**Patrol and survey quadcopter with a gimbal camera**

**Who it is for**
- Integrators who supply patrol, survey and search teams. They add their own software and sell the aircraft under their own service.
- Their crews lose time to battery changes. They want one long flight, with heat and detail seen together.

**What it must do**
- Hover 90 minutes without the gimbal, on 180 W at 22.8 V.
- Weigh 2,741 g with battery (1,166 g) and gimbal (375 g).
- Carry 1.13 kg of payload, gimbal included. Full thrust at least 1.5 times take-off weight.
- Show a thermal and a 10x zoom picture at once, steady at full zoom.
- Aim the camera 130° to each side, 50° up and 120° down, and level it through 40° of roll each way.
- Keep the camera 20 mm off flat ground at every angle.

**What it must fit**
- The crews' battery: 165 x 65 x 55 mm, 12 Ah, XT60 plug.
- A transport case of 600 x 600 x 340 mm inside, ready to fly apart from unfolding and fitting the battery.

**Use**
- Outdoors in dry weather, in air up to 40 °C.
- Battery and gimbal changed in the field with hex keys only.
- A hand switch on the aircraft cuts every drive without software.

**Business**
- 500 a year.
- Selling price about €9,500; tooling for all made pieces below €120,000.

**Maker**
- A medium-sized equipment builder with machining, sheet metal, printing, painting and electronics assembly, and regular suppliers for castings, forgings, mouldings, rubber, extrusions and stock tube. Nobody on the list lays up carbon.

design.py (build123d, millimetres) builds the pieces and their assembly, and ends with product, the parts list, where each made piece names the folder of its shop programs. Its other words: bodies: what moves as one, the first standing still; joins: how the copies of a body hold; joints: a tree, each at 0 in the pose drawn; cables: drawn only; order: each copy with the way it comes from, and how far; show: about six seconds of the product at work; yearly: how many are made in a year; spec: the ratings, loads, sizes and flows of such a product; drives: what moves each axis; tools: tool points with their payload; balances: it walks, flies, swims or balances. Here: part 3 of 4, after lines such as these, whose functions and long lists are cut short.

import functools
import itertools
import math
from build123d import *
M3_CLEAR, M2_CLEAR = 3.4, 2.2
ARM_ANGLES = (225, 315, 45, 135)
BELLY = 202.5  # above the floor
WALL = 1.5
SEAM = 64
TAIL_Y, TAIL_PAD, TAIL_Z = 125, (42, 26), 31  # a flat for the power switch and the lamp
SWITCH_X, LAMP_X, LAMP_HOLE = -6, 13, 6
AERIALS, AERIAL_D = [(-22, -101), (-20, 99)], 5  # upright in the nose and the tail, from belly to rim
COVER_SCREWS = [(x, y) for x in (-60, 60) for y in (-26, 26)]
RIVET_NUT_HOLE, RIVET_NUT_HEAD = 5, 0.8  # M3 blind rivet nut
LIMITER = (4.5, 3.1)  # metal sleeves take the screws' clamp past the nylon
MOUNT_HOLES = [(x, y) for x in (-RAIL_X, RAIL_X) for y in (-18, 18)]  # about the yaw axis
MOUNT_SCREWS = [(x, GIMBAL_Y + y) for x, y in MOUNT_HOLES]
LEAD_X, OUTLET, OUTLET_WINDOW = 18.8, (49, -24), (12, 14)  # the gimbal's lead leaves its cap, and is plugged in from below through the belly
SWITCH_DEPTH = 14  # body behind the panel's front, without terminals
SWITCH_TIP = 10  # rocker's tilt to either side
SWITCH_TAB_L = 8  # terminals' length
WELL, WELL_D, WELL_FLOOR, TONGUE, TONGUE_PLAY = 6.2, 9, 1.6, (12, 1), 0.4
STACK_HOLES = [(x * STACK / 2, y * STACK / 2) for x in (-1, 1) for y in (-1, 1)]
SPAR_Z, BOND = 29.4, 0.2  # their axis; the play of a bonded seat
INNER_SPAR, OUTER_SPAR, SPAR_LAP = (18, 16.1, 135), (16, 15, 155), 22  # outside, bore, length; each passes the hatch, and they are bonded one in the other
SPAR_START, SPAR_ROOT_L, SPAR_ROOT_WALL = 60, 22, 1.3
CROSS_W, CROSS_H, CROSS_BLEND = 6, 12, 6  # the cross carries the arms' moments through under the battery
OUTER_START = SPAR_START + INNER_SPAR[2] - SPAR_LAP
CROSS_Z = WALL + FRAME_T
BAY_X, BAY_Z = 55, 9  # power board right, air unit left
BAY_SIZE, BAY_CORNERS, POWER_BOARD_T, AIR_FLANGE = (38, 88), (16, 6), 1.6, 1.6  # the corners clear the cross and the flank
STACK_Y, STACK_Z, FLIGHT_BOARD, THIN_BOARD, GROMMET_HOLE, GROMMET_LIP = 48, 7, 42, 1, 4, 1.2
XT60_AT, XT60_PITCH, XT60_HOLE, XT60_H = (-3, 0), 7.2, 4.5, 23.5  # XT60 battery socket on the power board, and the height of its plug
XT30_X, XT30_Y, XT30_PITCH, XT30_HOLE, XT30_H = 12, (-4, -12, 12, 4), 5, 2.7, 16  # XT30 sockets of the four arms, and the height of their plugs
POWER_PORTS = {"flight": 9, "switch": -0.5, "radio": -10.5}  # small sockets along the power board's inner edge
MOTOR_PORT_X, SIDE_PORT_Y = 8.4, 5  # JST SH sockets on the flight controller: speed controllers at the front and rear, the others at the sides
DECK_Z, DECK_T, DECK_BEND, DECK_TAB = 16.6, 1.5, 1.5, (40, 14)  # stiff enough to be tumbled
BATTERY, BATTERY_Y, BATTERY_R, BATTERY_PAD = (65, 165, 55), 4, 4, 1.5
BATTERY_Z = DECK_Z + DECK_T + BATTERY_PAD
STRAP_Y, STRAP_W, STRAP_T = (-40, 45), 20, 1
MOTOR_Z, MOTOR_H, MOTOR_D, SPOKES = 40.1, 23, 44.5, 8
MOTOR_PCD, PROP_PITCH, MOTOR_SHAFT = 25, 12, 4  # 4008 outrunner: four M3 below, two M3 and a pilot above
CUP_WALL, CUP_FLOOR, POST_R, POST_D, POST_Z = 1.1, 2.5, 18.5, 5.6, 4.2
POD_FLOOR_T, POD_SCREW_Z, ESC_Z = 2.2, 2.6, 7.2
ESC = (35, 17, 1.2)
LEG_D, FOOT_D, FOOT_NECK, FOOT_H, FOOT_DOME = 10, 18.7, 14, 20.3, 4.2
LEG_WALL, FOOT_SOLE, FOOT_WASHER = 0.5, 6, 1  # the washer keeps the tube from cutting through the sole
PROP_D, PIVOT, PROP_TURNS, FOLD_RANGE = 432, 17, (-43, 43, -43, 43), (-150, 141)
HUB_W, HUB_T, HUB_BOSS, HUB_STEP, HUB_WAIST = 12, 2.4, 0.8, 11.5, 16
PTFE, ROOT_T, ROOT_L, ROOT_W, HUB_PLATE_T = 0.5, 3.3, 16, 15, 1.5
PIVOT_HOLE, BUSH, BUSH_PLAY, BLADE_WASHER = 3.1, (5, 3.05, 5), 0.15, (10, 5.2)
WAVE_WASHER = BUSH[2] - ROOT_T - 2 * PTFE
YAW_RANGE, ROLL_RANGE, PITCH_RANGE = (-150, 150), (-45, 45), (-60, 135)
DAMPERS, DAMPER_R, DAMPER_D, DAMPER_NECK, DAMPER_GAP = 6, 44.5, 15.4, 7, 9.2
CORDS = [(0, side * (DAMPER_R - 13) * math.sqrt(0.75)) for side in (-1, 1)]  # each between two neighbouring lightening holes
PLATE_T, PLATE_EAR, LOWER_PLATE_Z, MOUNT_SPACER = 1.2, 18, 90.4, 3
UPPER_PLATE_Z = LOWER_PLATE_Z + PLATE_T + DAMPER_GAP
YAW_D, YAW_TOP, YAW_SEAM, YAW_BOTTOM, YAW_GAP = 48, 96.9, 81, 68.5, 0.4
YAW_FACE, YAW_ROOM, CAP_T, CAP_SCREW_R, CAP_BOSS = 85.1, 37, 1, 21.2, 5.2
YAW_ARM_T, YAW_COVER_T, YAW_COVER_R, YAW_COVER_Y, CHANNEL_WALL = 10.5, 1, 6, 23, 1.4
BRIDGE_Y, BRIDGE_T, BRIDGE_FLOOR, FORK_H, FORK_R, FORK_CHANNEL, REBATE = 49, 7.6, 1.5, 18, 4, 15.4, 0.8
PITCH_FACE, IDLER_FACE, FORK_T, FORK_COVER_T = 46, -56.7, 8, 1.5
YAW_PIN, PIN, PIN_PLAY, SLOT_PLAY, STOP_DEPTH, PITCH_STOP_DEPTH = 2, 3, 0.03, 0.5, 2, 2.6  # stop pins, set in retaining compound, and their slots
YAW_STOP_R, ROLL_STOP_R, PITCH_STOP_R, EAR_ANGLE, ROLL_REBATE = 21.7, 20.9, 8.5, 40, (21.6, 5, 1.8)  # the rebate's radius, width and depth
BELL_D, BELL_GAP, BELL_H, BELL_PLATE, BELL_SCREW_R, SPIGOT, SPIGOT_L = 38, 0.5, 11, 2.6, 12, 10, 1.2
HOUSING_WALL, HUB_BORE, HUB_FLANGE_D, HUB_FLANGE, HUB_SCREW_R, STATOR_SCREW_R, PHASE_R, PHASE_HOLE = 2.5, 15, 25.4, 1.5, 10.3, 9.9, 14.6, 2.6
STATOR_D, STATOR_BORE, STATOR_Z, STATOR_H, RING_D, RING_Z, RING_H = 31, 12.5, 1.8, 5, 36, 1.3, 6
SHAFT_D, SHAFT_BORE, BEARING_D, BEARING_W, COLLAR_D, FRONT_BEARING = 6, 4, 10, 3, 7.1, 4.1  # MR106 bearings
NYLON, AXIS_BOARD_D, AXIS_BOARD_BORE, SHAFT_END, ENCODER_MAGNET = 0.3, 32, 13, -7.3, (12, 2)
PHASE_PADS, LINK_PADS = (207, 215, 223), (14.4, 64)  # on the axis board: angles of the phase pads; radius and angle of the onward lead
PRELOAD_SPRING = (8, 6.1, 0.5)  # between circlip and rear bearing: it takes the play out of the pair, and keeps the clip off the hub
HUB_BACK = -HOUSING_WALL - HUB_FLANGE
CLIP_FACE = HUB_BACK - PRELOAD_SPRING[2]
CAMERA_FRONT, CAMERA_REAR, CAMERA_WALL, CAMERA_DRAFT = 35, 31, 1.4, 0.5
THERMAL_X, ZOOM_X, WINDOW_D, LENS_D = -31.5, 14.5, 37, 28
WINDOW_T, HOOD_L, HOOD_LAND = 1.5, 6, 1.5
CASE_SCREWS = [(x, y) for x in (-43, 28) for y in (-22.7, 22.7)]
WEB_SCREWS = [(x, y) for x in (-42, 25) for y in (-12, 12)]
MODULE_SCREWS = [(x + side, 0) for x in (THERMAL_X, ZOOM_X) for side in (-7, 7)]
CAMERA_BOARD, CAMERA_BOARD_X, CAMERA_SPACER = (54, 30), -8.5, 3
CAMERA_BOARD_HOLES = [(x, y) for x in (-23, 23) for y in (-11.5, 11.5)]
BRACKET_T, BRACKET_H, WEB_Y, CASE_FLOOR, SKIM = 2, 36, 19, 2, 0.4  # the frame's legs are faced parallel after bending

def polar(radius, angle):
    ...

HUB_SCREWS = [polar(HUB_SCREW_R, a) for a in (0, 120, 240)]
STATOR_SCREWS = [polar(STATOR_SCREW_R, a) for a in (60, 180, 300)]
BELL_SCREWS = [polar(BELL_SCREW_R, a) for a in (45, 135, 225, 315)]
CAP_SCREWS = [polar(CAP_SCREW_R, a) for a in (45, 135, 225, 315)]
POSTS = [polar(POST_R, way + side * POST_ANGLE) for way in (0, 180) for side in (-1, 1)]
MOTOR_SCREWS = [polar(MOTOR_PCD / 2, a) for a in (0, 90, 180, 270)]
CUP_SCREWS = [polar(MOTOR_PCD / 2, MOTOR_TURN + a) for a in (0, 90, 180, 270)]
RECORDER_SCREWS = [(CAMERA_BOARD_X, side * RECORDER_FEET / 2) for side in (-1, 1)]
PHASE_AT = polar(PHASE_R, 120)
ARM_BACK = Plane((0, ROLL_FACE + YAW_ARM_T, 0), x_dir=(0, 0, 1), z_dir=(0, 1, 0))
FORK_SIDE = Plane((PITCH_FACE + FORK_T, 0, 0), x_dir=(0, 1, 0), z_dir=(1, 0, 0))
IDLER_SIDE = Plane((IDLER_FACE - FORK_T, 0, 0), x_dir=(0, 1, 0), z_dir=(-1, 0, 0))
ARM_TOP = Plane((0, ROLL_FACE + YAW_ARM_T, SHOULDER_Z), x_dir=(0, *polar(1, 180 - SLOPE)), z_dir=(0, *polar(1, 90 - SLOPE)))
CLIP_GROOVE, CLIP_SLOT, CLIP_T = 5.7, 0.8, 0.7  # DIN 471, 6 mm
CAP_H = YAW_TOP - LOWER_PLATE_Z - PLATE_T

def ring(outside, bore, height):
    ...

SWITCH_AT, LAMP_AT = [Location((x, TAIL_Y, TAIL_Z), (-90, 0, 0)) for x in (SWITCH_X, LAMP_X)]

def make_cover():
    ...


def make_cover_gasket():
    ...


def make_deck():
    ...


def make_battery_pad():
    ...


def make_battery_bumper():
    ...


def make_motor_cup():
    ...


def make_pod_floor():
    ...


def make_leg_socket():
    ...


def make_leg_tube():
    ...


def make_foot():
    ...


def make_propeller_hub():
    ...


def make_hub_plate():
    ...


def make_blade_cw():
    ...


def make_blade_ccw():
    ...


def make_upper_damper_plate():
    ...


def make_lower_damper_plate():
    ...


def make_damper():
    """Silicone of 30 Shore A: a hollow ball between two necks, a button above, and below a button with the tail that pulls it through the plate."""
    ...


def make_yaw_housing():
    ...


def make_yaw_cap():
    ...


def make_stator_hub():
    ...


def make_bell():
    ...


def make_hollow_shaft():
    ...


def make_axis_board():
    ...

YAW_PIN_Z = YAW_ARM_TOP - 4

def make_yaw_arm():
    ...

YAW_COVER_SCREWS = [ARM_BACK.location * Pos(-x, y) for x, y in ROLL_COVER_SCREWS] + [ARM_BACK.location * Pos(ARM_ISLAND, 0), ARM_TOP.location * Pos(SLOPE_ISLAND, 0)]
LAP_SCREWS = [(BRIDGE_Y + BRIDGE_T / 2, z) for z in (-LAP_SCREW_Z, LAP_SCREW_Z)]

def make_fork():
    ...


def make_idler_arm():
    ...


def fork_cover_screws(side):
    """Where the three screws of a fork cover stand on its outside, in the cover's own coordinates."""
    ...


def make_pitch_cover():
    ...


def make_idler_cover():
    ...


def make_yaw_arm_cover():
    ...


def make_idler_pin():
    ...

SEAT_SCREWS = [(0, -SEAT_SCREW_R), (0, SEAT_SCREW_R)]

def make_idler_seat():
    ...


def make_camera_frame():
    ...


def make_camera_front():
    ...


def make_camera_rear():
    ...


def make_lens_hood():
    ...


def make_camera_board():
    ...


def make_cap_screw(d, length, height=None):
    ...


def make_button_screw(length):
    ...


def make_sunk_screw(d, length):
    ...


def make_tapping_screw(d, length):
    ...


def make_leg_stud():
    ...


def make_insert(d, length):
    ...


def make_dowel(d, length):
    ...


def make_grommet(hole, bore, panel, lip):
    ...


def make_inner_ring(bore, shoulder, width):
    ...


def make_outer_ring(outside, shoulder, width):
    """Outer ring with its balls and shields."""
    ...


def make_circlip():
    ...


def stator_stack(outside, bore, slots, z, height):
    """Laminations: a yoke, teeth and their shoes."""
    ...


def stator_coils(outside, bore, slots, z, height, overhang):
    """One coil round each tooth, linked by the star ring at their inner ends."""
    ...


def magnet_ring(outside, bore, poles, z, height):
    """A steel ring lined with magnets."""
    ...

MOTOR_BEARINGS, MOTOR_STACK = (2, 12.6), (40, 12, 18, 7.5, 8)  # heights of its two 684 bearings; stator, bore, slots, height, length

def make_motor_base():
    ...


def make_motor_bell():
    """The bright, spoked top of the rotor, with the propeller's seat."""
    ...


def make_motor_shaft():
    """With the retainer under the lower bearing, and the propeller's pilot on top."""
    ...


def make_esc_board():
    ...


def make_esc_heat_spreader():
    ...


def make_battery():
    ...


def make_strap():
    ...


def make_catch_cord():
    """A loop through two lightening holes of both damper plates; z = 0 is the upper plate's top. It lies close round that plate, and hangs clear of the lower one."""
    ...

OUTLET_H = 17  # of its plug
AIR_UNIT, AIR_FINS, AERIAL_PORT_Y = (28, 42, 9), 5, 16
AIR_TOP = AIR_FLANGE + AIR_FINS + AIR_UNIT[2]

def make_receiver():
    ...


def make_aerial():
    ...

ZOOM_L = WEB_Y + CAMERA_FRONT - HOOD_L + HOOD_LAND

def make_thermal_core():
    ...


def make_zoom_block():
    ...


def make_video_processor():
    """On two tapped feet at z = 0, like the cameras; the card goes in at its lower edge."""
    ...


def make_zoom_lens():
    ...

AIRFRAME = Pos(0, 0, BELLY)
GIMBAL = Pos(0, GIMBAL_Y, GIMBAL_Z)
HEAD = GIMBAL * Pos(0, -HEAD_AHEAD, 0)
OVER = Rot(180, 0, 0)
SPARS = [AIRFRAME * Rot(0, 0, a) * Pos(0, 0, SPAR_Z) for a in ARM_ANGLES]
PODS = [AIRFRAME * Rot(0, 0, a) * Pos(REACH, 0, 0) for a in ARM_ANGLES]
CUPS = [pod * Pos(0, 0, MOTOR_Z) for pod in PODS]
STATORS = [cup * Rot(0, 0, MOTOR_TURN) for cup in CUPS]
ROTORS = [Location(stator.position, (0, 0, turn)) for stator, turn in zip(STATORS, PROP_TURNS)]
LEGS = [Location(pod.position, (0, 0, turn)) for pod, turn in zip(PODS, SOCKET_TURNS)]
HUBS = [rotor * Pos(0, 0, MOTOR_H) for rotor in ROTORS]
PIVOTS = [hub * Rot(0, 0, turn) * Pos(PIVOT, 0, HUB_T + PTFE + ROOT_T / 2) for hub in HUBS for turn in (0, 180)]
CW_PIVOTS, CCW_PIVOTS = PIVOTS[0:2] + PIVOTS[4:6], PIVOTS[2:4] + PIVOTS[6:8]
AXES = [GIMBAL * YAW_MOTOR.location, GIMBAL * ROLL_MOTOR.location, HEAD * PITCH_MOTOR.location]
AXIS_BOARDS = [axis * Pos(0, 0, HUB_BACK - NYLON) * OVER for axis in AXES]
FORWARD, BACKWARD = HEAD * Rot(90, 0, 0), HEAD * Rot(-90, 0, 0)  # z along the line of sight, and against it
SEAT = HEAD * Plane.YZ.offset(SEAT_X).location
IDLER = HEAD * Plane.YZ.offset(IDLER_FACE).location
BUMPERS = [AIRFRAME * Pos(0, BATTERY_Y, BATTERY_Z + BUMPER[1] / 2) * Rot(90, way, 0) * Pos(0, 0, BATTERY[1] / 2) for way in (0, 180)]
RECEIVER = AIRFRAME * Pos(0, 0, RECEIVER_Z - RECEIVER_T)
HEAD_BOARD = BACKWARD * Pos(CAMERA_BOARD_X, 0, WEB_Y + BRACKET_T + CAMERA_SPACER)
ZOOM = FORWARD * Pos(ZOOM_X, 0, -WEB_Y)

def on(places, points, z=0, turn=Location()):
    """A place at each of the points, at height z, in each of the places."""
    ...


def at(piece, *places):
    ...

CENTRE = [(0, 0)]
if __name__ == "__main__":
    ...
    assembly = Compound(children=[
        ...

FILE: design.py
        AIRFRAME * Pos(0, BATTERY_Y, DECK_Z) * make_deck(),  # Deck-1
        AIRFRAME * Pos(0, BATTERY_Y, DECK_Z + DECK_T) * make_battery_pad(),  # Battery pad-1
        *at(make_battery_bumper(), *BUMPERS),  # Battery bumper
        AIRFRAME * Pos(0, BATTERY_Y, BATTERY_Z) * make_battery(),  # Battery-1
        *at(make_strap(), *on([AIRFRAME], [(0, y) for y in STRAP_Y], DECK_Z)),  # Strap
        AIRFRAME * Pos(0, 0, SEAM) * make_cover_gasket(),  # Cover gasket-1
        AIRFRAME * make_cover(),  # Cover-1
        *at(make_cap_screw(3, 10), *on([AIRFRAME], COVER_SCREWS, SEAM + RIVET_NUT_HEAD + WELL_FLOOR)),  # Cover screw
        RECEIVER * make_receiver(),  # Satellite receiver-1
        *at(make_tapping_screw(2.2, 8), *on([RECEIVER], STACK_HOLES, 0, OVER)),  # Receiver screw
        *at(make_aerial(), *on([AIRFRAME], AERIALS)),  # Aerial
        *at(make_motor_cup(), *CUPS),  # Motor cup
        *at(ring(*LIMITER, CUP_FLOOR), *on(CUPS, CUP_SCREWS, -CUP_FLOOR)),  # Motor sleeve
        *at(make_motor_base(), *STATORS),  # Motor base
        *at(stator_stack(*MOTOR_STACK), *STATORS),  # Motor stator
        *at(stator_coils(*MOTOR_STACK, 2.2), *STATORS),  # Motor windings
        *at(make_outer_ring(9, 5.6, 4), *[stator * Pos(0, 0, z) for stator in STATORS for z in MOTOR_BEARINGS]),  # Motor bearing outer ring
        *at(make_inner_ring(MOTOR_SHAFT, 5.6, 4), *[rotor * Pos(0, 0, z) for rotor in ROTORS for z in MOTOR_BEARINGS]),  # Motor bearing inner ring
        *at(make_motor_shaft(), *ROTORS),  # Motor shaft
        *at(make_motor_bell(), *ROTORS),  # Motor bell
        *at(magnet_ring(MOTOR_D, 40.5, 24, MOTOR_STACK[3] - 1, MOTOR_STACK[4] + 2), *ROTORS),  # Motor magnet ring
        *at(make_button_screw(6), *on(STATORS, MOTOR_SCREWS, -CUP_FLOOR, OVER)),  # Motor screw
        *at(make_pod_floor(), *PODS),  # Pod floor
        *at(make_tapping_screw(2.9, 9.5), *on(PODS, POSTS, POD_SCREW_Z, OVER)),  # Pod screw
        *at(make_esc_board(), *on(PODS, CENTRE, ESC_Z)),  # Speed controller
        *at(make_esc_heat_spreader(), *on(PODS, CENTRE, ESC_Z)),  # Heat spreader
        *at(make_leg_stud(), *on(PODS, CENTRE, POD_FLOOR_T)),  # Leg stud
        *at(make_leg_socket(), *LEGS),  # Leg socket
        *at(make_insert(5, 8), *LEGS),  # Leg insert
        *at(make_leg_tube(), *on(LEGS, CENTRE, FOOT_SOLE + FOOT_WASHER - BELLY)),  # Leg tube
        *at(ring(LEG_D, 5.3, FOOT_WASHER), *on(LEGS, CENTRE, FOOT_SOLE - BELLY)),  # Foot washer
        *at(make_foot(), *on(LEGS, CENTRE, -BELLY)),  # Foot
        *at(make_propeller_hub(), *HUBS),  # Propeller hub

        *at(make_sunk_screw(3, 6), *on(HUBS, [(-PROP_PITCH / 2, 0), (PROP_PITCH / 2, 0)], HUB_T)),  # Hub screw
        *at(ring(*BLADE_WASHER, PTFE), *[pivot * Pos(0, 0, z) for pivot in PIVOTS for z in (-ROOT_T / 2 - PTFE, ROOT_T / 2)]),  # Blade washer
        *at(ring(*BUSH), *on(PIVOTS, CENTRE, -ROOT_T / 2 - PTFE)),  # Blade bush
        *at(make_blade_cw(), *CW_PIVOTS),  # Blade CW
        *at(make_blade_ccw(), *CCW_PIVOTS),  # Blade CCW
        *at(make_hub_plate(), *on(HUBS, CENTRE, HUB_T + BUSH[2])),  # Hub plate
        *at(ring(*BLADE_WASHER, WAVE_WASHER), *on(PIVOTS, CENTRE, ROOT_T / 2 + PTFE)),  # Pivot spring
        *at(make_cap_screw(3, 10, 2), *on(PIVOTS, CENTRE, ROOT_T / 2 + PTFE + HUB_PLATE_T + WAVE_WASHER)),  # Pivot screw
        *at(ring(6, 3.2, MOUNT_SPACER), *on([AIRFRAME], MOUNT_SCREWS, -MOUNT_SPACER)),  # Mount spacer
        *at(make_button_screw(10), *on([GIMBAL], MOUNT_HOLES, UPPER_PLATE_Z, OVER)),  # Mount screw
        GIMBAL * Pos(0, 0, UPPER_PLATE_Z) * make_upper_damper_plate(),  # Upper damper plate-1
        *at(make_damper(), *on([GIMBAL], [polar(DAMPER_R, 360 * k / DAMPERS) for k in range(DAMPERS)], LOWER_PLATE_Z + PLATE_T)),  # Damper
        *at(make_catch_cord(), *on([GIMBAL], CORDS, UPPER_PLATE_Z + PLATE_T)),  # Catch cord
        GIMBAL * Pos(0, 0, LOWER_PLATE_Z) * make_lower_damper_plate(),  # Lower damper plate-1
        GIMBAL * Pos(0, 0, YAW_TOP - CAP_H) * make_yaw_cap(),  # Yaw cap-1
        GIMBAL * Pos(LEAD_X, 0, YAW_TOP) * make_grommet(GROMMET_HOLE, 2.5, CAP_T, GROMMET_LIP),  # Cap grommet-1
        *at(make_sunk_screw(2, 10), *on([GIMBAL], CAP_SCREWS, YAW_TOP)),  # Cap screw
        AXES[0] * make_yaw_housing(),  # Yaw housing-1
        *at(make_stator_hub(), *AXES),  # Stator hub
        *at(stator_stack(STATOR_D, STATOR_BORE, 12, STATOR_Z, STATOR_H), *AXES),  # Gimbal stator
        *at(stator_coils(STATOR_D, STATOR_BORE, 12, STATOR_Z, STATOR_H, 1.2), *AXES),  # Gimbal windings
        *at(magnet_ring(RING_D, STATOR_D + 0.6, 14, RING_Z, RING_H), *AXES),  # Gimbal magnet ring
        *at(make_bell(), *AXES),  # Bell
        *at(make_hollow_shaft(), *AXES),  # Hollow shaft
        *at(make_outer_ring(BEARING_D, COLLAR_D, BEARING_W), *[axis * Pos(0, 0, z) for axis in AXES for z in (HUB_BACK, FRONT_BEARING)], SEAT),  # Bearing outer ring
        *at(make_inner_ring(SHAFT_D, COLLAR_D, BEARING_W), *[axis * Pos(0, 0, z) for axis in AXES for z in (HUB_BACK, FRONT_BEARING)], SEAT),  # Bearing inner ring
        *at(make_circlip(), *on(AXES, CENTRE, CLIP_FACE - CLIP_T)),  # Circlip
        *at(ring(*PRELOAD_SPRING), *on(AXES, CENTRE, CLIP_FACE)),  # Preload spring
        *at(ring(ENCODER_MAGNET[0], SHAFT_D, ENCODER_MAGNET[1]), *on(AXES, CENTRE, SHAFT_END)),  # Encoder magnet
        *at(ring(5, M2_CLEAR, NYLON), *on(AXES, HUB_SCREWS, HUB_BACK - NYLON)),  # Board washer
        *at(ring(PHASE_HOLE - 0.04, PHASE_HOLE - 0.6, HOUSING_WALL), *on(AXES, [PHASE_AT], -HOUSING_WALL)),  # Lead sleeve
        *at(make_axis_board(), *AXIS_BOARDS),  # Axis board
        *at(make_cap_screw(2, 5), *on(AXIS_BOARDS, HUB_SCREWS, THIN_BOARD)),  # Axis board screw
        *at(make_sunk_screw(2, 4), *on(AXES, STATOR_SCREWS, HUB_BACK, OVER)),  # Stator screw
        GIMBAL * make_yaw_arm(),  # Yaw arm-1
        *at(make_sunk_screw(2, 8), *on([GIMBAL], BELL_SCREWS, YAW_BOTTOM, OVER)),  # Yaw screw
        GIMBAL * Pos(0, -YAW_STOP_R, YAW_PIN_Z) * make_dowel(YAW_PIN, 6),  # Yaw stop pin-1
        GIMBAL * ARM_BACK.location * make_yaw_arm_cover(),  # Yaw arm cover-1
        *at(make_cap_screw(2, 5), *[GIMBAL * place * Pos(0, 0, YAW_COVER_T) for place in YAW_COVER_SCREWS]),  # Arm cover screw
        HEAD * make_fork(),  # Fork-1
        *at(make_cap_screw(2, 10), *on([FORWARD], BELL_SCREWS, -BRIDGE_Y)),  # Roll screw
        BACKWARD * Pos(0, ROLL_STOP_R, BRIDGE_Y) * make_dowel(PIN, 20),  # Roll stop pin-1
        HEAD * IDLER_SIDE.location * make_idler_arm(),  # Idler arm-1
        *at(make_cap_screw(2, 6), *on([HEAD * IDLER_SIDE.location], LAP_SCREWS, HOUSING_WALL - FORK_T)),  # Lap screw
        IDLER * make_idler_pin(),  # Idler pin-1
        IDLER * Pos(0, 0, -HOUSING_WALL - 0.8) * ring(SHAFT_BORE - 0.04, SHAFT_BORE - 0.8, 10.5),  # Pin sleeve-1
        IDLER * Pos(-PITCH_STOP_R, 0, -5.2) * make_dowel(PIN, 8),  # Pitch stop pin-1
        HEAD * FORK_SIDE.location * make_pitch_cover(),  # Pitch cover-1
        HEAD * IDLER_SIDE.location * make_idler_cover(),  # Idler cover-1
        *at(make_sunk_screw(2, 6), *[HEAD * side.location * place for side in (FORK_SIDE, IDLER_SIDE) for place in fork_cover_screws(side)]),  # Fork cover screw
        HEAD * make_camera_frame(),  # Camera frame-1
        *at(make_cap_screw(2, 4), *on(AXES[2:], BELL_SCREWS, BELL_H + BRACKET_T - SKIM)),  # Pitch screw
        SEAT * make_idler_seat(),  # Idler seat-1
        *at(make_sunk_screw(2, 6), *on([SEAT], SEAT_SCREWS, 0, OVER)),  # Seat screw
        FORWARD * Pos(THERMAL_X, 0, -WEB_Y) * make_thermal_core(),  # Thermal core-1
        ZOOM * make_zoom_block(),  # Zoom block-1
        ZOOM * Pos(0, 0, ZOOM_L - 5) * make_zoom_lens(),  # Zoom lens-1
        FORWARD * Pos(CAMERA_BOARD_X, 0, -WEB_Y) * make_video_processor(),  # Video processor-1
        *at(make_cap_screw(2, 5), *on([BACKWARD], MODULE_SCREWS + RECORDER_SCREWS, WEB_Y + BRACKET_T)),  # Module screw
        *at(ring(4, M2_CLEAR, CAMERA_SPACER), *on([HEAD_BOARD], CAMERA_BOARD_HOLES, -CAMERA_SPACER)),  # Board spacer
        HEAD_BOARD * make_camera_board(),  # Camera board-1
        *at(make_cap_screw(2, 6), *on([HEAD_BOARD], CAMERA_BOARD_HOLES, THIN_BOARD)),  # Camera board screw
        BACKWARD * make_camera_rear(),  # Camera rear-1
        *at(make_cap_screw(2, 4), *on([BACKWARD], WEB_SCREWS, WEB_Y + BRACKET_T + CASE_FLOOR)),  # Web screw
        FORWARD * make_camera_front(),  # Camera front-1
        *at(make_insert(2.5, 4), *on([FORWARD], CASE_SCREWS, 0, OVER)),  # Case insert
        *at(make_cap_screw(2.5, 6), *on([BACKWARD], CASE_SCREWS, CASE_FLOOR)),  # Case screw
        FORWARD * Pos(THERMAL_X, 0, CAMERA_FRONT - WINDOW_T) * ring(WINDOW_D, 0, WINDOW_T),  # Thermal window-1
        FORWARD * Pos(ZOOM_X, 0, CAMERA_FRONT - HOOD_L) * make_lens_hood(),  # Lens hood-1
    ])


# ---------------------------------------------------------------- product


def copies(name, count=1, group=1):
    """The names of count copies; with group, the first, second, ... set of that many."""
    return [f"{name}-{count * (group - 1) + k}" for k in range(1, count + 1)]


def made(name, material, finish, **more):
    return {name: {"folder": name.lower().replace(" ", "_"), "material": material, "finish": finish, **more}}


def bought(name, what, finish=None, material=None, grams=None, **more):
    given = {"bought": what, "finish": finish, "material": material, "grams": grams, **more}
    return {name: {key: value for key, value in given.items() if value is not None}}


def tapped(d, pitch, places, start, end):
    return [{"male": False, "d": d, "pitch": pitch, "from": [x, y, start], "to": [x, y, end]} for x, y in places]


def put(names, way=None, travel=15, **more):
    names = names if isinstance(names, list) else [names if names[0] == "@" or names[-1].isdigit() else f"{names}-1"]
    return {"put": names, **({"from": list(way), "travel": travel} if way else {}), **more}


def group(name, steps, way=None, travel=15, **more):
    """Build steps aside, then put them in as one."""
    return [{"group": name, "steps": steps}, put(f"@{name}", way, travel, **more)]


def spot(place, x=0, y=0, z=0):
    return [round(v, 2) for v in (place * Pos(x, y, z)).position]


def aim(place, x=0, y=0, z=1):
    return [round(v, 4) for v in (place * Pos(x, y, z)).position - place.position]


ABOVE, BELOW, FRONT, REAR, LEFT, RIGHT = (0, 0, 1), (0, 0, -1), (0, -1, 0), (0, 1, 0), (-1, 0, 0), (1, 0, 0)
ALUMINIUM, SHEET, NYLON_GF, BLACK, ANODISED = "aluminium 6061-T6", "aluminium 5052-H32", "PA6-GF30", "#252527 plastic", "black anodised"
SCREW, CORNERS, BLADES = "blackened steel", (1, 2, 3, 4), [f"Blade {hand}-{k}" for pair in ((1, 2), (3, 4)) for hand in ("CW", "CCW") for k in pair]
MOTOR = "brushless outrunner motor 4008, 330 KV, shaft 4, 24 V 20 A"
GIMBAL_MOTOR = "frameless gimbal motor 3105, 12 slots 14 poles, 6 ohm, 12 V 1 A, 0.08 N m"
CONTROLLER = "brushless speed controller 6S 40 A"
BEARING = "ball bearing MR106ZZ 6 x 10 x 3"
GROMMET = "rubber grommet for a 4 mm hole, 4 x 2.5, 1 mm panel"
ZOOM_BLOCK = "10x zoom camera block, 5 V 2 W"
AIR_SET = "2.4 GHz video and control air unit with heat sink and fan, 12 V 5 W"
SWITCH = "round rocker switch, hole 20, changeover, 6 A 250 V"
MODULE_FEET = tapped(2, 0.4, [(x - THERMAL_X, y) for x, y in MODULE_SCREWS[:2]], 0, 4.5)
PROP_HOLES = [(-PROP_PITCH / 2, 0), (PROP_PITCH / 2, 0)]

PIECES = {
    **made("Shell", "PA6", "#353537 paint"), **made("Cover", "ASA", "#3a3a3c paint"), **made("Cover gasket", "foam", BLACK), **made("Floor frame", NYLON_GF, BLACK),
    **made("Spar cross", ALUMINIUM, "aluminium"), **made("Spar root", ALUMINIUM, "aluminium"), **made("Deck", SHEET, ANODISED),
    **made("Battery pad", "foam", BLACK), **made("Battery bumper", "foam", BLACK), **made("Power board", "FR4", "green"), **made("Flight controller", "FR4", "green"),
    **made("Motor cup", NYLON_GF, "#353537 plastic"), **made("Pod floor", NYLON_GF, "#353537 plastic"), **made("Leg socket", NYLON_GF, BLACK),
    **made("Leg tube", "aluminium 7075-T6", ANODISED), **made("Foot", "rubber EPDM", "black rubber"),
    **made("Propeller hub", "aluminium 7075-T6", ANODISED), **made("Hub plate", SHEET, ANODISED), **made("Blade CW", NYLON_GF, BLACK), **made("Blade CCW", NYLON_GF, BLACK),
    **made("Upper damper plate", SHEET, ANODISED), **made("Lower damper plate", SHEET, ANODISED), **made("Damper", "silicone", "black rubber"),
    **made("Yaw housing", ALUMINIUM, ANODISED), **made("Yaw cap", ALUMINIUM, ANODISED), **made("Stator hub", ALUMINIUM, "aluminium"), **made("Bell", ALUMINIUM, ANODISED),
    **made("Hollow shaft", "stainless steel 303", "stainless steel"), **made("Axis board", "FR4", "green"),
    **made("Yaw arm", ALUMINIUM, ANODISED), **made("Yaw arm cover", SHEET, ANODISED), **made("Fork", ALUMINIUM, ANODISED), **made("Idler arm", ALUMINIUM, ANODISED),
    **made("Pitch cover", SHEET, ANODISED), **made("Idler cover", SHEET, ANODISED), **made("Idler pin", "stainless steel 303", "stainless steel"), **made("Idler seat", ALUMINIUM, ANODISED),
    **made("Camera frame", SHEET, "aluminium"), **made("Camera front", "PC-ABS", "#48484a plastic"), **made("Camera rear", "PC-ABS", "#48484a plastic"),
    **made("Lens hood", ALUMINIUM, ANODISED), **made("Camera board", "FR4", "green"),
    **bought("Battery", "lithium battery pack 6S 22.8 V 12 Ah, with protection and thermistor", "#2a4f8f plastic", "lithium polymer cells", 1166),
    **bought("Battery socket", "XT60 board plug, 60 A", "yellow plastic", "nylon and brass", 3.5),
    **bought("Battery plug", "XT60 cable socket, 60 A", "yellow plastic", "nylon and brass", 3.5),
    **bought("Arm socket", "XT30 board socket, 30 A", "yellow plastic", "nylon and brass", 1), **bought("Arm plug", "XT30 cable plug, 30 A", "yellow plastic", "nylon and brass", 1),
    **bought("Strap", "hook-and-loop strap 20 x 300", "black fabric", "fabric", 4, flexible=True),
    **bought("Catch cord", "stainless steel wire rope 0.7 x 120, with crimp sleeve", "stainless steel", "stainless steel", 0.3, flexible=True),
    **bought("Gimbal socket", "Micro-Fit 3.0 board socket, 6 ways, 5 A", BLACK, "nylon and brass", 1), **bought("Gimbal plug", "Micro-Fit 3.0 cable plug, 6 ways, 5 A", BLACK, "nylon and brass", 1),
    **bought("Power switch", SWITCH, BLACK, "PA6", 4.6), **bought("Power rocker", SWITCH, BLACK, "PC", 1.6),
    **bought("Status lamp", "snap-in LED indicator, hole 6, 2 V 10 mA", "red plastic", "PC", 0.5),
    **bought("Inner spar", "roll-wrapped carbon tube 18 x 16.1, 135 long", BLACK, "carbon fibre", 10.6),
    **bought("Outer spar", "roll-wrapped carbon tube 16 x 15, 155 long", BLACK, "carbon fibre", 5.8),
    **bought("Air unit", AIR_SET, "aluminium", "aluminium", 45), **bought("Air unit fan", AIR_SET, BLACK, "plastic", 5),
    **bought("Aerial", "2.4 GHz sleeve dipole 5 x 64", BLACK, "plastic", 2),
    **bought("Satellite receiver", "satellite receiver with compass and patch, 5 V 0.25 W", "#c9b48a plastic", "FR4 and ceramic", 14),
    **bought("Motor base", MOTOR, ANODISED, "aluminium", 7, threads=tapped(3, 0.5, MOTOR_SCREWS, 0, 4)),
    **bought("Motor stator", MOTOR, "steel", "laminated silicon steel", 27), **bought("Motor windings", MOTOR, "copper", "copper", 17),
    **bought("Motor bearing outer ring", MOTOR, "steel", "bearing steel", 0.7), **bought("Motor bearing inner ring", MOTOR, "steel", "bearing steel", 0.3),
    **bought("Motor shaft", MOTOR, "steel", "stainless steel", 2.5), **bought("Motor magnet ring", MOTOR, "nickel", "steel ring with neodymium magnets", 19),
    **bought("Motor bell", MOTOR, "aluminium", "aluminium", 7, threads=tapped(3, 0.5, PROP_HOLES, MOTOR_H, MOTOR_H - 4)),
    **bought("Speed controller", CONTROLLER, "green", "FR4", 7), **bought("Heat spreader", CONTROLLER, "aluminium", "aluminium", 2),
    **bought("Gimbal stator", GIMBAL_MOTOR, "steel", "laminated silicon steel", 12), **bought("Gimbal windings", GIMBAL_MOTOR, "copper", "copper", 7),
    **bought("Gimbal magnet ring", GIMBAL_MOTOR, "nickel", "steel ring with neodymium magnets", 9),
    **bought("Bearing outer ring", BEARING, "steel", "bearing steel", 0.5), **bought("Bearing inner ring", BEARING, "steel", "bearing steel", 0.25),
    **bought("Encoder magnet", "ring magnet 12 x 6 x 2, magnetised across, neodymium", "nickel", "neodymium", 1.3),
    **bought("Circlip", "shaft circlip DIN 471 6 x 0.7, groove 5.7 x 0.8", SCREW, "spring steel", 0.14, flexible=True),
    **bought("Thermal core", "uncooled thermal camera core 640 x 512, 19 mm lens, 5 V 1 W", ANODISED, "aluminium", 38, threads=MODULE_FEET),
    **bought("Zoom block", ZOOM_BLOCK, BLACK, "plastic", 36, threads=MODULE_FEET), **bought("Zoom lens", ZOOM_BLOCK, "#15171f plastic", "glass", 4),
    **bought("Thermal window", "germanium window 37 x 1.5", "#8e8e90 paint", "germanium", 8.6),
    **bought("Video processor", "two-channel H.265 video encoder with memory card slot and single-pair Ethernet, 5 V 2 W", "aluminium", "FR4 and aluminium", 14,
             threads=tapped(2, 0.4, [(0, y) for _, y in RECORDER_SCREWS], 0, 4.5)),
    **bought("Soft mount", GROMMET, "black rubber", "rubber", 0.1, flexible=True), **bought("Cap grommet", GROMMET, "black rubber", "rubber", 0.1, flexible=True),
    **bought("Lead sleeve", "nylon sleeve 2.6 x 2 x 2.5", "white plastic", "nylon", 0.01), **bought("Pin sleeve", "nylon sleeve 4 x 3.2 x 10.5", "white plastic", "nylon", 0.05),
    **bought("Rivet nut", "blind rivet nut M3, flat head, sheet 0.5-2, steel", "zinc steel", "zinc steel", 0.9, threads=tapped(3, 0.5, CENTRE, -4.5, -8.2)),
    **bought("Blade washer", "ptfe washer 5.2 x 10 x 0.5", BLACK, "PTFE", 0.06),
    **bought("Blade bush", "precision spacer 5 x 3.05 x 5, stainless steel", "stainless steel", "stainless steel", 0.49),
    **bought("Pivot spring", "wave spring washer 5.2 x 10 x 0.25, free height 1.2, 25 N at 0.7", SCREW, "spring steel", 0.11, flexible=True),
    **bought("Preload spring", "wave spring washer 6.1 x 8 x 0.15, free height 0.9, 12 N at 0.5", SCREW, "spring steel", 0.03, flexible=True),
    **bought("Belly sleeve", "round spacer 4.5 x 3.1 x 3, brass", "brass", "brass", 0.21), **bought("Motor sleeve", "round spacer 4.5 x 3.1 x 2.5, brass", "brass", "brass", 0.18),
    **bought("Mount sleeve", "round spacer 3 x 2.3 x 3.4, brass", "brass", "brass", 0.08),
    **bought("Roll stop pin", "hardened dowel pin 3 m6 x 20, steel, ISO 8734", "ground steel", "hardened steel, 60 HRC", 1.11),
    **bought("Mount spacer", "aluminium round spacer M3 x 3, plain, outside 6", ANODISED, "aluminium", 0.16),
    **bought("Board spacer", "round spacer M2 x 3, bore 2.2, outside 4, nylon", "white plastic", "nylon", 0.03),
    **bought("Pivot screw", "low head cap screw DIN 7984 M3x10, with locking patch", SCREW, "steel", 0.8,
             threads=[{"male": True, "d": 3, "pitch": 0.5, "from": [0, 0, 0], "to": [0, 0, -10]}]),
    **{name: {"bought": what} for name, what in {
        "Frame insert": "INSERT M3x4", "Leg insert": "INSERT M5x8", "Case insert": "INSERT M2.5x4", "Board washer": "NYLON M2", "Leg stud": "ISO4017 M5x12",
        "Yaw stop pin": "ISO2338 2x6", "Pitch stop pin": "ISO2338 3x8", "Foot washer": "ISO7089 M5"}.items()},
    **{name: {"bought": what, "finish": SCREW} for name, what in {
        "Frame screw": "ISO7380 M3x6", "Motor screw": "ISO7380 M3x6", "Mount screw": "ISO7380 M3x10", "Cover screw": "ISO4762 M3x10", "Hub screw": "ISO10642 M3x6", "Belly screw": "ISO7380 M3x20",
        "Board screw": "TAPPING 2.2x8", "Receiver screw": "TAPPING 2.2x8", "Pod screw": "TAPPING 2.9x9.5", "Case screw": "ISO4762 M2.5x6",
        "Cap screw": "ISO10642 M2x10", "Yaw screw": "ISO10642 M2x8", "Fork cover screw": "ISO10642 M2x6", "Seat screw": "ISO10642 M2x6", "Stator screw": "ISO10642 M2x4",
        "Axis board screw": "ISO4762 M2x5", "Arm cover screw": "ISO4762 M2x5", "Module screw": "ISO4762 M2x5", "Roll screw": "ISO4762 M2x10", "Lap screw": "ISO4762 M2x6",
        "Camera board screw": "ISO4762 M2x6", "Pitch screw": "ISO4762 M2x4", "Web screw": "ISO4762 M2x4", "Belly washer": "ISO7089 M3"}.items()},
}


def motor_rotor(k):
    return [f"Motor shaft-{k}", f"Motor bell-{k}", f"Motor magnet ring-{k}", *copies("Motor bearing inner ring", 2, k)]


def axis_rotor(k):
    return [f"{name}-{k}" for name in ("Bell", "Hollow shaft", "Gimbal magnet ring", "Preload spring", "Circlip", "Encoder magnet")] + copies("Bearing inner ring", 2, k)


def axis_stator(k):
    names = [f"{name}-{k}" for name in ("Stator hub", "Gimbal stator", "Gimbal windings", "Axis board", "Lead sleeve")]
    return names + copies("Bearing outer ring", 2, k) + copies("Stator screw", 3, k) + copies("Board washer", 3, k) + copies("Axis board screw", 3, k)


def each(**counts):
    return [copy for name, count in counts.items() for copy in copies(name.replace("_", " "), count)]


BODIES = {
    "airframe": ["Shell-1"],
    "rocker": ["Power rocker-1"],
    **{f"rotor {k}": [*motor_rotor(k), f"Propeller hub-{k}", f"Hub plate-{k}", *copies("Hub screw", 2, k), *copies("Blade washer", 4, k),
                      *[copy for name in ("Pivot screw", "Pivot spring", "Blade bush") for copy in copies(name, 2, k)]] for k in CORNERS},
    **{f"blade {k}": [blade] for k, blade in enumerate(BLADES, 1)},
    "yaw arm": axis_rotor(1) + axis_stator(2) + each(Yaw_arm=1, Yaw_screw=4, Yaw_stop_pin=1, Yaw_arm_cover=1, Arm_cover_screw=4),
    "fork": axis_rotor(2) + axis_stator(3) + ["Bearing inner ring-7"] + each(Fork=1, Roll_screw=4, Roll_stop_pin=1, Idler_arm=1, Lap_screw=2, Idler_pin=1, Pin_sleeve=1,
                                                                             Pitch_stop_pin=1, Pitch_cover=1, Idler_cover=1, Fork_cover_screw=6),
    "camera": axis_rotor(3) + ["Bearing outer ring-7"] + each(Camera_frame=1, Pitch_screw=4, Idler_seat=1, Seat_screw=2, Thermal_core=1, Zoom_block=1, Zoom_lens=1, Module_screw=6,
                                                              Board_spacer=4, Camera_board=1, Camera_board_screw=4, Camera_rear=1, Web_screw=4, Camera_front=1, Case_insert=4,
                                                              Case_screw=4, Video_processor=1, Thermal_window=1, Lens_hood=1),
}

JOINS = [
    # Epoxy on flamed nylon and abraded carbon. Cups and spars cure in a jig that holds the four motor seats on their circle and in one plane.
    ["Floor frame-1", "Shell-1", "glue"], ["Spar cross-1", "Floor frame-1", "glue"], *[[f"Motor cup-{k}", "Shell-1", "glue"] for k in CORNERS],
    *[[f"{a}-{k}", f"{b}-{k}", "glue"] for k in CORNERS for a, b in (("Inner spar", "Spar root"), ("Outer spar", "Inner spar"), ("Outer spar", "Motor cup"), ("Leg tube", "Leg socket"))],
    *[[aerial, "Shell-1", "glue"] for aerial in copies("Aerial", 2)], *[[piece, "Camera front-1", "glue"] for piece in ("Thermal window-1", "Lens hood-1")],
    # Adhesive tape
    *[[foam, "Deck-1", "glue"] for foam in ("Battery pad-1", *copies("Battery bumper", 2))], ["Cover gasket-1", "Cover-1", "glue"],
    *[[f"Speed controller-{k}", f"Pod floor-{k}", "glue"] for k in CORNERS], *[[washer, f"Stator hub-{k}", "glue"] for k in (1, 2, 3) for washer in copies("Board washer", 3, k)],
    ["Zoom lens-1", "Zoom block-1", "glue"], *[[nut, "Shell-1", "crimp"] for nut in copies("Rivet nut", 4)], *[[f"Leg stud-{k}", f"Pod floor-{k}", "overmould"] for k in CORNERS],
    *[[sleeve, f"Motor cup-{k}", "press"] for k in CORNERS for sleeve in copies("Motor sleeve", 4, k)], *[[sleeve, "Floor frame-1", "glue"] for sleeve in copies("Belly sleeve", 8)],
    ["Power switch-1", "Shell-1", "snap"], ["Status lamp-1", "Shell-1", "snap"],
    *[[socket, "Power board-1", "solder"] for socket in ("Battery socket-1", "Gimbal socket-1", *copies("Arm socket", 4))],
    # Plugged by hand and held by their sprung contacts
    ["Battery plug-1", "Battery socket-1", "press"], ["Gimbal plug-1", "Gimbal socket-1", "press"], *[[f"Arm plug-{k}", f"Arm socket-{k}", "press"] for k in CORNERS],
    # Knurled inserts, melted in
    *[[insert, "Floor frame-1", "press"] for insert in copies("Frame insert", 8)], *[[insert, "Camera front-1", "press"] for insert in copies("Case insert", 4)],
    *[[f"Leg insert-{k}", f"Leg socket-{k}", "press"] for k in CORNERS],
    # Closed by hook and loop
    *[[strap, held, "tie"] for strap in copies("Strap", 2) for held in ("Battery-1", "Deck-1")],
    # Wire rope, wound round the upper plate and crimped to a loop that leaves the lower one free
    *[[cord, "Upper damper plate-1", "tie"] for cord in copies("Catch cord", 2)],
    # Soft rubber, buttoned through its holes
    ["Cap grommet-1", "Yaw cap-1", "snap"],
    *[[damper, f"{plate} damper plate-1", "snap"] for damper in copies("Damper", DAMPERS) for plate in ("Upper", "Lower")],
    *[[f"{a}-{k}", f"{b}-{k}", "press"] for k in CORNERS for a, b in (("Foot", "Leg tube"), ("Foot washer", "Foot"), ("Mount sleeve", "Soft mount"))],
    *[[f"Hollow shaft-{k}", f"Bell-{k}", "press"] for k in (1, 2, 3)], ["Idler pin-1", "Idler arm-1", "press"],
    # Retaining compound; on the bearings a weak grade that lets go under a puller. Each rear inner ring is left free to slide under its spring.
    *[[f"{a}-{k}", f"{b}-{k}", "glue"] for k in (1, 2, 3) for a, b in (("Gimbal stator", "Stator hub"), ("Gimbal magnet ring", "Bell"), ("Encoder magnet", "Hollow shaft"))],
    *[[ring_, f"Stator hub-{k}", "glue"] for k in (1, 2, 3) for ring_ in copies("Bearing outer ring", 2, k)],
    *[[f"Bearing inner ring-{2 * k}", f"Hollow shaft-{k}", "glue"] for k in (1, 2, 3)],
    ["Bearing outer ring-7", "Idler seat-1", "glue"], ["Bearing inner ring-7", "Idler pin-1", "glue"],
    ["Yaw stop pin-1", "Yaw arm-1", "glue"], ["Roll stop pin-1", "Fork-1", "glue"], ["Pitch stop pin-1", "Idler arm-1", "glue"],
    *[[f"Lead sleeve-{k}", f"{housing}-1", "glue"] for k, housing in enumerate(("Yaw housing", "Yaw arm", "Fork"), 1)], ["Pin sleeve-1", "Idler pin-1", "glue"],
]

# The gimbal's ranges are the controller's; the stop pins meet a few degrees beyond them.
GIMBAL_AXES = [("yaw", "airframe", "yaw arm", ABOVE, YAW_RANGE), ("roll", "yaw arm", "fork", REAR, ROLL_RANGE), ("pitch", "fork", "camera", RIGHT, PITCH_RANGE)]
JOINTS = [
    *[{"name": f"rotor {k}", "type": "hinge", "on": "airframe", "moves": f"rotor {k}", "at": spot(hub), "axis": ABOVE} for k, hub in enumerate(HUBS, 1)],
    *[{"name": f"fold {k}", "type": "hinge", "on": f"rotor {(k + 1) // 2}", "moves": f"blade {k}", "at": spot(pivot), "axis": ABOVE,
       "range": FOLD_RANGE if "CCW" not in BLADES[k - 1] else [-end for end in FOLD_RANGE[::-1]], "holds_by": [f"Blade washer-{2 * k}", BLADES[k - 1]]} for k, pivot in enumerate(PIVOTS, 1)],
    *[{"name": name, "type": "hinge", "on": base, "moves": link, "at": spot(GIMBAL if name == "yaw" else HEAD), "axis": axis, "range": span} for name, base, link, axis, span in GIMBAL_AXES],
    {"name": "power", "type": "hinge", "on": "airframe", "moves": "rocker", "at": spot(AIRFRAME * SWITCH_AT), "axis": LEFT, "range": [0, 2 * SWITCH_TIP], "holds_by": ["Power rocker-1", "Power switch-1"]},
]
DRIVES = [  # a rotor takes 13.5 A from the battery at top speed; a gimbal motor takes 1.3 A from its bus at its peak
    *[{"joint": f"rotor {k}", "by": [f"Motor stator-{k}", f"Motor magnet ring-{k}"], "rated": 0.3, "peak": 0.55, "speed": 5500 * 6} for k in CORNERS],
    *[{"joint": axis[0], "by": [f"Gimbal stator-{k}", f"Gimbal magnet ring-{k}"], "rated": 0.08, "peak": 0.13, "speed": 120} for k, axis in enumerate(GIMBAL_AXES, 1)],
]


def motor_steps(k):
    motor = [f"Motor {part}-{k}" for part in ("base", "stator", "windings")] + copies("Motor bearing outer ring", 2, k) + motor_rotor(k)
    return group(f"motor {k}", [put(f"Motor cup-{k}"), put(copies("Motor sleeve", 4, k), ABOVE, 25), put(motor, ABOVE, 25), put(copies("Motor screw", 4, k), BELOW, 45)], ABOVE, 60)


def through_hatch(k, slide):
    """The way out of arm k: so far toward the body's centre, then up."""
    return [aim(SPARS[k - 1], -slide, 0, 0), [0, 0, 70]]


def pod_steps(k):
    return [
        *group(f"pod floor {k}", [put(f"Leg stud-{k}"), put(f"Pod floor-{k}", ABOVE), put([f"Speed controller-{k}", f"Heat spreader-{k}"], ABOVE)], BELOW, 25),
        put(copies("Pod screw", 4, k), BELOW),
        *group(f"leg {k}", [put(f"Leg socket-{k}"), put(f"Leg insert-{k}", ABOVE), put(f"Leg tube-{k}", BELOW, 30),
                            *group(f"foot {k}", [put(f"Foot-{k}"), put(f"Foot washer-{k}", ABOVE)], BELOW, 20)], BELOW),
    ]


def propeller_steps(k):
    washers = copies("Blade washer", 4, k)
    return [put(f"Propeller hub-{k}", ABOVE), put(copies("Hub screw", 2, k), ABOVE), put(copies("Blade bush", 2, k), ABOVE), put(washers[::2], ABOVE), put(BLADES[2 * k - 2:2 * k], ABOVE),
            put(washers[1::2], ABOVE), put(copies("Pivot spring", 2, k), ABOVE), put(f"Hub plate-{k}", ABOVE), put(copies("Pivot screw", 2, k), ABOVE)]


def rotor_steps(k):
    """The bell with its shaft and magnets, on to the link that it turns."""
    back = aim(AXES[k - 1], z=-1)
    return group(f"bell {k}", [put(f"Bell-{k}"), put(f"Hollow shaft-{k}", back), put(f"Gimbal magnet ring-{k}", back, 20)], back)


def stator_steps(k, link, steps):
    """The stator into its housing, then the link that it carries, which steps build."""
    ahead, back = aim(AXES[k - 1]), aim(AXES[k - 1], z=-1)
    rear, front = [[f"Bearing {side} ring-{n}" for side in ("outer", "inner")] for n in (2 * k - 1, 2 * k)]
    return [*group(f"hub {k}", [put(f"Stator hub-{k}"), put(rear, back), put(front, ahead), put(copies("Board washer", 3, k), back)], back, 20), put(copies("Stator screw", 3, k), back),
            put(f"Lead sleeve-{k}", back), put(f"Axis board-{k}", back), put(copies("Axis board screw", 3, k), back), put([f"Gimbal stator-{k}", f"Gimbal windings-{k}"], ahead),
            *group(link, steps, ahead, 25), put(f"Preload spring-{k}", back), put(f"Circlip-{k}", back), put(f"Encoder magnet-{k}", back)]


CAMERA_STEPS = [
    put("Camera frame"), *rotor_steps(3), put(copies("Pitch screw", 4), LEFT, 10),
    *group("idler seat", [put("Idler seat"), put(["Bearing outer ring-7", "Bearing inner ring-7"], LEFT)], LEFT), put(copies("Seat screw", 2), LEFT),
    put("Thermal core", FRONT, 40), put(["Zoom block-1", "Zoom lens-1"], FRONT, 40), put("Video processor", FRONT, 60), put(copies("Module screw", 6), REAR),
    put(copies("Board spacer", 4), REAR), put("Camera board", REAR), put(copies("Camera board screw", 4), REAR), put("Camera rear", REAR, 70), put(copies("Web screw", 4), REAR),
    *group("camera front", [put("Camera front"), put(copies("Case insert", 4), REAR), put(["Thermal window-1", "Lens hood-1"], FRONT)], FRONT, 40),
    put(copies("Case screw", 4), REAR, 40),
]
FORK_STEPS = [
    put("Fork"), *rotor_steps(2), put(copies("Roll screw", 4), FRONT), put("Roll stop pin", REAR, 20), *stator_steps(3, "camera", CAMERA_STEPS),
    *group("idler arm", [put("Idler arm"), put("Idler pin", LEFT), put("Pin sleeve", LEFT), put("Pitch stop pin", LEFT)], LEFT), put(copies("Lap screw", 2), LEFT),
    put("Pitch cover", RIGHT, 40), put("Idler cover", LEFT, 50), put(["Fork cover screw-1", "Fork cover screw-2"], RIGHT), put(["Fork cover screw-4", "Fork cover screw-5"], LEFT),
    put(["Fork cover screw-3", "Fork cover screw-6"], REAR),
]
YAW_ARM_STEPS = [
    put("Yaw arm"), *rotor_steps(1), put(copies("Yaw screw", 4), BELOW), put("Yaw stop pin", ABOVE), *stator_steps(2, "fork", FORK_STEPS),
    put("Yaw arm cover", (0, 1, 1), 30), put(copies("Arm cover screw", 3), REAR), put("Arm cover screw-4", aim(ARM_TOP.location), 8),
]
GIMBAL_STEPS = [put("Yaw housing"), *stator_steps(1, "yaw arm", YAW_ARM_STEPS), put("Lower damper plate", ABOVE), put("Yaw cap", ABOVE), put("Cap grommet", ABOVE),
                put(copies("Cap screw", 4), ABOVE)]
INSERTS = copies("Frame insert", 8)

# The floor frame goes in slanted through the hatch. Leg studs and machine screws, but for the cover's, have a nylon locking patch that their plain names leave out
ORDER = [
    put("Shell"), put(copies("Rivet nut", 4), ABOVE), put(["Power switch-1", "Power rocker-1"], REAR, 30), put("Status lamp", REAR), put(copies("Aerial", 2), ABOVE, 70),
    *group("floor frame", [put("Floor frame"), put(INSERTS[:4], BELOW), put(INSERTS[4:], ABOVE), put("Spar cross", ABOVE, 20)], path=[[-110, 0, 110]],
           turn={"at": spot(AIRFRAME, BAY_X + BAY_SIZE[0] / 2, 0, WALL), "axis": REAR, "angle": 45}), put(copies("Belly sleeve", 8), BELOW),
    *group("flight controller", [put("Flight controller"), put(copies("Soft mount", 4), ABOVE), put(copies("Mount sleeve", 4), ABOVE)], ABOVE, 70),
    *group("power board", [put("Power board"), put(["Battery socket-1", *copies("Arm socket", 4)], ABOVE), put("Gimbal socket", BELOW)], path=[[0, 0, 18], [-23, 0, 0], [0, 0, 60]]),
    put(["Air unit-1", "Air unit fan-1"], path=[[0, 0, 14], [23, 0, 0], [0, 0, 60]]), put(copies("Board screw", 12), ABOVE),
    *[step for k in CORNERS for step in motor_steps(k)], *[put(f"Outer spar-{k}", path=through_hatch(k, OUTER_START + OUTER_SPAR[2] / 2)) for k in CORNERS],
    *[step for k in CORNERS for step in group(f"spar {k}", [put(f"Spar root-{k}"), put(f"Inner spar-{k}", aim(SPARS[k - 1], 1, 0, 0), 30)], path=through_hatch(k, 2 * SPAR_START - 1.5))],
    put(copies("Belly washer", 8), BELOW), put(copies("Belly screw", 8), BELOW, 25),
    *[step for k in CORNERS for step in pod_steps(k)], put(copies("Arm plug", 4), path=[[0, 0, 12], [-10, 0, 0], [0, 0, 50]]),
    *group("deck", [put("Deck"), put("Battery pad", ABOVE, 20), put(copies("Battery bumper", 2), ABOVE, 20)], ABOVE, 60), put(copies("Frame screw", 4), ABOVE),
    put(copies("Mount spacer", 4), BELOW), *group("mount", [put("Upper damper plate"), put(copies("Damper", DAMPERS), BELOW)], BELOW), put(copies("Mount screw", 4), BELOW),
    *group("gimbal", GIMBAL_STEPS, BELOW, 25), put(copies("Catch cord", 2), in_place="tied"), put("Gimbal plug", BELOW),
    *[step for k in CORNERS for step in propeller_steps(k)],
    put("Battery", ABOVE, 60), put(copies("Strap", 2), in_place="tied"), put("Battery plug", ABOVE, 55),
    *group("cover", [put("Cover"), put("Cover gasket", BELOW), put("Satellite receiver", BELOW, 35), put(copies("Receiver screw", 4), BELOW)], ABOVE, 30),
    put(copies("Cover screw", 4), ABOVE, 25),
]

RED, DARK, WHITE = "red rubber", "black rubber", "white plastic"


def cable(d, finish, *runs):
    """A cable through runs of (body, place, points in that place). A point may end in the way that the cable heads there."""
    stops = [(body, Vector(spot(place, *p[:3])), Vector(aim(place, *p[3])) if len(p) > 3 else None) for body, place, points in runs for p in points]
    through = []
    for k, (body, point, way) in enumerate(stops):
        steps = [(b[1] - a[1]).normalized() for a, b in itertools.pairwise(stops[max(k - 1, 0):k + 2])]
        through.append([body, list(point), [round(v, 3) for v in (way or sum(steps, Vector())).normalized()]])
    return {"d": d, "finish": finish, "through": through}


def twin(d, across, *runs):
    """Two leads side by side; across is the way in which they lie apart."""
    leads = [cable(d, finish, *runs) for finish in (WHITE, DARK)]
    for side, lead in zip((-1, 1), leads):
        for stop in lead["through"]:
            stop[1] = [round(v + side * d / 2 * way, 2) for v, way in zip(stop[1], across)]
    return leads


def inside(*points):
    return "airframe", AIRFRAME, points


BOARD_TOP, PORT_Z, FLIGHT_PORT_Z = BAY_Z + POWER_BOARD_T, BAY_Z + POWER_BOARD_T + 1.5, STACK_Z + GROMMET_LIP + THIN_BOARD + 1.5
PORT_X, FLIGHT_EDGE, RADIO_SIDE, RADIO_PORT_Z = BAY_X - BAY_SIZE[0] / 2, FLIGHT_BOARD / 2, AIR_UNIT[0] / 2 - BAY_X, BAY_Z + AIR_TOP - AIR_UNIT[2] / 2
OVER_CROSS, OVER_SPAR, UNDER_SPAR = (CROSS_Z + CROSS_H + DECK_Z) / 2, SPAR_Z + INNER_SPAR[0] / 2 + 2, SPAR_Z - INNER_SPAR[0] / 2 - 2


def arm_cables(k):
    """Supply pair and signal lead along the spar to the speed controller in pod k, and its three phase leads; all have slack to lower the pod's floor."""
    pod, sx, sy = PODS[k - 1], *[math.copysign(1, v) for v in polar(1, ARM_ANGLES[k - 1])]
    socket_y, end_y, pad_z = XT30_Y[k - 1], BATTERY_Y + sy * (BATTERY[1] / 2 + 5.5), ESC_Z + ESC[2]
    leads = []
    for side, colour in ((1, RED), (-1, DARK)):
        x, z = BAY_X + XT30_X + side * XT30_PITCH / 2, OVER_SPAR + 3 + 1.3 * side
        route = [(x, socket_y, BOARD_TOP + XT30_H, ABOVE)]
        if sx > 0:
            route += [(x, socket_y + 11 * sy, 38), (x - 2, 48 * sy, OVER_SPAR + 1), (x + 2, 66 * sy, OVER_SPAR)]
        else:  # round the end of the battery
            route += [(x, socket_y + 14 * sy, z), (56, 48 * sy, z), (42, end_y - 15 * sy, z), (22, end_y, z, LEFT), (-25, end_y, z, LEFT), (-50, 77 * sy, z), (-69, 72 * sy, OVER_SPAR + side)]
        loop = [(*polar(radius, 180 - side * angle), height) for radius, angle, height in ((24.5, 42, 26), (24.5, 80, 27), (24.3, 100, 19.5), (23.6, 80, 12), (23.5, 48, 13))]
        run = [(-215, 1.3 * side, OVER_SPAR, RIGHT), (-80, 1.3 * side, OVER_SPAR, RIGHT), (-58, 7.2 * side, 36.5), (-38, 10 * side, SPAR_Z - 1), *loop, (-18.5, 9 * side, 16), (-14, 7 * side, pad_z, BELOW)]
        leads.append(cable(2.4, colour, inside(*route), ("airframe", pod, run)))
    route = [(sx * MOTOR_PORT_X, STACK_Y + sy * FLIGHT_EDGE, FLIGHT_PORT_Z, (0, sy, 0))]
    route += [(14 * sx, 77, 11), (30 * sx, 80, 12)] if sy > 0 else [(8 * sx, 15, OVER_CROSS, FRONT), (8 * sx, -15, OVER_CROSS, FRONT), (11 * sx, -30, 12), (17 * sx, -56, 11), (30 * sx, -73, 11)]
    loop = [(*polar(radius, angle), height) for radius, angle, height in ((26, 198, 17.5), (26.5, 230, 17), (26.5, 262, 16), (26.3, 274, 12.5), (26, 258, 9), (24, 225, 9), (21.5, 192, 11.5))]
    leads += twin(0.9, aim(pod, 0, 1, 0), inside(*route, (50 * sx, 74 * sy, 15), (68 * sx, 71 * sy, UNDER_SPAR)),
                  ("airframe", pod, [(-225, 0, UNDER_SPAR, RIGHT), (-36, 0, UNDER_SPAR, RIGHT), *loop, (-16.8, 0, pad_z, BELOW)]))
    for side in (-1, 0, 1):
        slack = [(15.5, 4.5 * side, pad_z, ABOVE), (9, 4.5 * side, 17, LEFT), (-1, 4.5 * side, 17, LEFT), (-7, 4.5 * side, 23, ABOVE), (-1, 4.5 * side, 29, RIGHT), (12, 4.2 * side, 29, RIGHT)]
        run = [*slack, (*polar(19.4, 12 * side), MOTOR_Z - 4, ABOVE), (*polar(19.2, 12 * side), MOTOR_Z + 0.5, ABOVE), (*polar(18, 17 * side), MOTOR_Z + 5.3)]
        leads.append(cable(1.6, DARK, ("airframe", pod, run)))
    return leads


def battery_lead(side, colour):
    x, end, z = BAY_X + XT60_AT[0] + side * XT60_PITCH / 2, BATTERY_Y + BATTERY[1] / 2, 53 + 3 * side
    return cable(4, colour, inside((20, end, z, REAR), (33, end + 13, z, RIGHT), (46, end, z), (x, 55, 52), (x, 18, 50), (x, XT60_AT[1], BOARD_TOP + XT60_H, BELOW)))


def aerial_lead(x, y):
    """From the air unit, over the spar's root, to the foot of an aerial."""
    side = math.copysign(1, y)
    return cable(1.4, DARK, inside((-BAY_X, side * AERIAL_PORT_Y, BAY_Z + AIR_TOP + 4, ABOVE), (-BAY_X, 26 * side, OVER_SPAR), (-52, 50 * side, OVER_SPAR + 3), (-48, 72 * side, 33),
                                   (-40, 89 * side, 15), (x - AERIAL_D / 2, y, 9, RIGHT)))


def phase_leads(k):
    """From the axis board's pads, through its notch and the housing's wall, to the windings."""
    top, body = HUB_BACK - NYLON - THIN_BOARD, GIMBAL_AXES[k - 1][1]
    leads = []
    for n, angle in enumerate(PHASE_PADS):
        radius = PHASE_R + 0.55 * (1 - n)
        run = [(*polar(PHASE_R, -angle), top, BELOW), (*polar(radius, 60 - angle / 2 + 180), top - 2.8 + 0.3 * n), (*polar(radius, 120), top + 0.5, ABOVE), (*polar(radius, 120), STATOR_Z - 1.2, ABOVE)]
        leads.append(cable(0.5, "copper", (body, AXES[k - 1], run)))
    return leads


def through_shaft(k, side=0):
    """The onward lead of axis board k, up to where it leaves the hollow shaft."""
    radius, angle, top = LINK_PADS[0], -LINK_PADS[1], HUB_BACK - NYLON - THIN_BOARD
    board = [(*polar(radius, angle), top, BELOW), (*polar(radius - 4, angle), SHAFT_END - 2.9, (*polar(-1, angle), 0)), (*polar(3.6, angle), SHAFT_END - 2.9, (*polar(-1, angle), 0)),
             (0, side, SHAFT_END + 1, ABOVE)]
    return (GIMBAL_AXES[k - 1][1], AXES[k - 1], board), (GIMBAL_AXES[k - 1][2], AXES[k - 1], [(0, side, BELL_H - 0.5, ABOVE)])


SOCKET_DEPTH, SOCKET_R, BRIDGE_MID = HOUSING_WALL + HUB_FLANGE + NYLON + THIN_BOARD + 1.2, AXIS_BOARD_D / 2 - 1, BRIDGE_Y + 4
COVER_SLACK = [(-45, 35, LEFT), (-70, 35, LEFT), (-78, 43, ABOVE), (-70, 51, RIGHT), (-45, 51, RIGHT), (-35.5, 60, ABOVE), (-35, 69, ABOVE)]  # to lay the cover aside
OUTLET_END = (*OUTLET, BAY_Z - OUTLET_H, BELOW)
MODULE_SIDES = [(THERMAL_X, 13, 1), (ZOOM_X, 14, -1)]  # middle, half width, and the side that faces the other camera
CABLES = [
    battery_lead(1, RED), battery_lead(-1, DARK), *[lead for k in CORNERS for lead in arm_cables(k)], *[aerial_lead(x, y) for x, y in AERIALS],
    *twin(1.2, (0.7, 0.7, 0), inside((PORT_X, POWER_PORTS["flight"], PORT_Z, LEFT), (29, 13, 13), (27.5, 22, OVER_CROSS, REAR), (27.5, 32, OVER_CROSS, REAR), (27, 39.5, 12.5),
                                     (FLIGHT_EDGE, STACK_Y - SIDE_PORT_Y, FLIGHT_PORT_Z, LEFT))),
    *twin(1.2, REAR, inside((PORT_X, POWER_PORTS["radio"], PORT_Z, LEFT), (19, -9, OVER_CROSS, LEFT), (-15, -9, OVER_CROSS, LEFT), (-30, -9, 14, LEFT), (RADIO_SIDE, -9, RADIO_PORT_Z, LEFT))),
    *twin(1.2, (0.7, 0.7, 0), inside((PORT_X, POWER_PORTS["switch"], PORT_Z, LEFT), (26, 4, 12.5), (23.5, 18, OVER_CROSS, REAR), (23.5, 29, OVER_CROSS, REAR), (24.5, 38, 14), (25, 60, 13),
                                     (24, 78, 12), (14, 93, 13), (SWITCH_X + 4, 96, 25), (SWITCH_X, TAIL_Y - SWITCH_DEPTH - SWITCH_TAB_L, TAIL_Z, REAR))),
    *twin(1, RIGHT, inside((0, STACK_Y + FLIGHT_EDGE, FLIGHT_PORT_Z, REAR), (3, 88, 11), (10, 100, 18), (LAMP_X, 107, 28), (LAMP_X, TAIL_Y - 9, TAIL_Z, REAR))),
    *twin(1.2, (0.7, -0.7, 0), inside((-FLIGHT_EDGE, STACK_Y - SIDE_PORT_Y, FLIGHT_PORT_Z, LEFT), (-27, 39.5, 12.5), (-27.5, 32, OVER_CROSS, FRONT), (-27.5, 22, OVER_CROSS, FRONT),
                                      (-30, 12, 13.5), (RADIO_SIDE, 9, RADIO_PORT_Z, LEFT))),
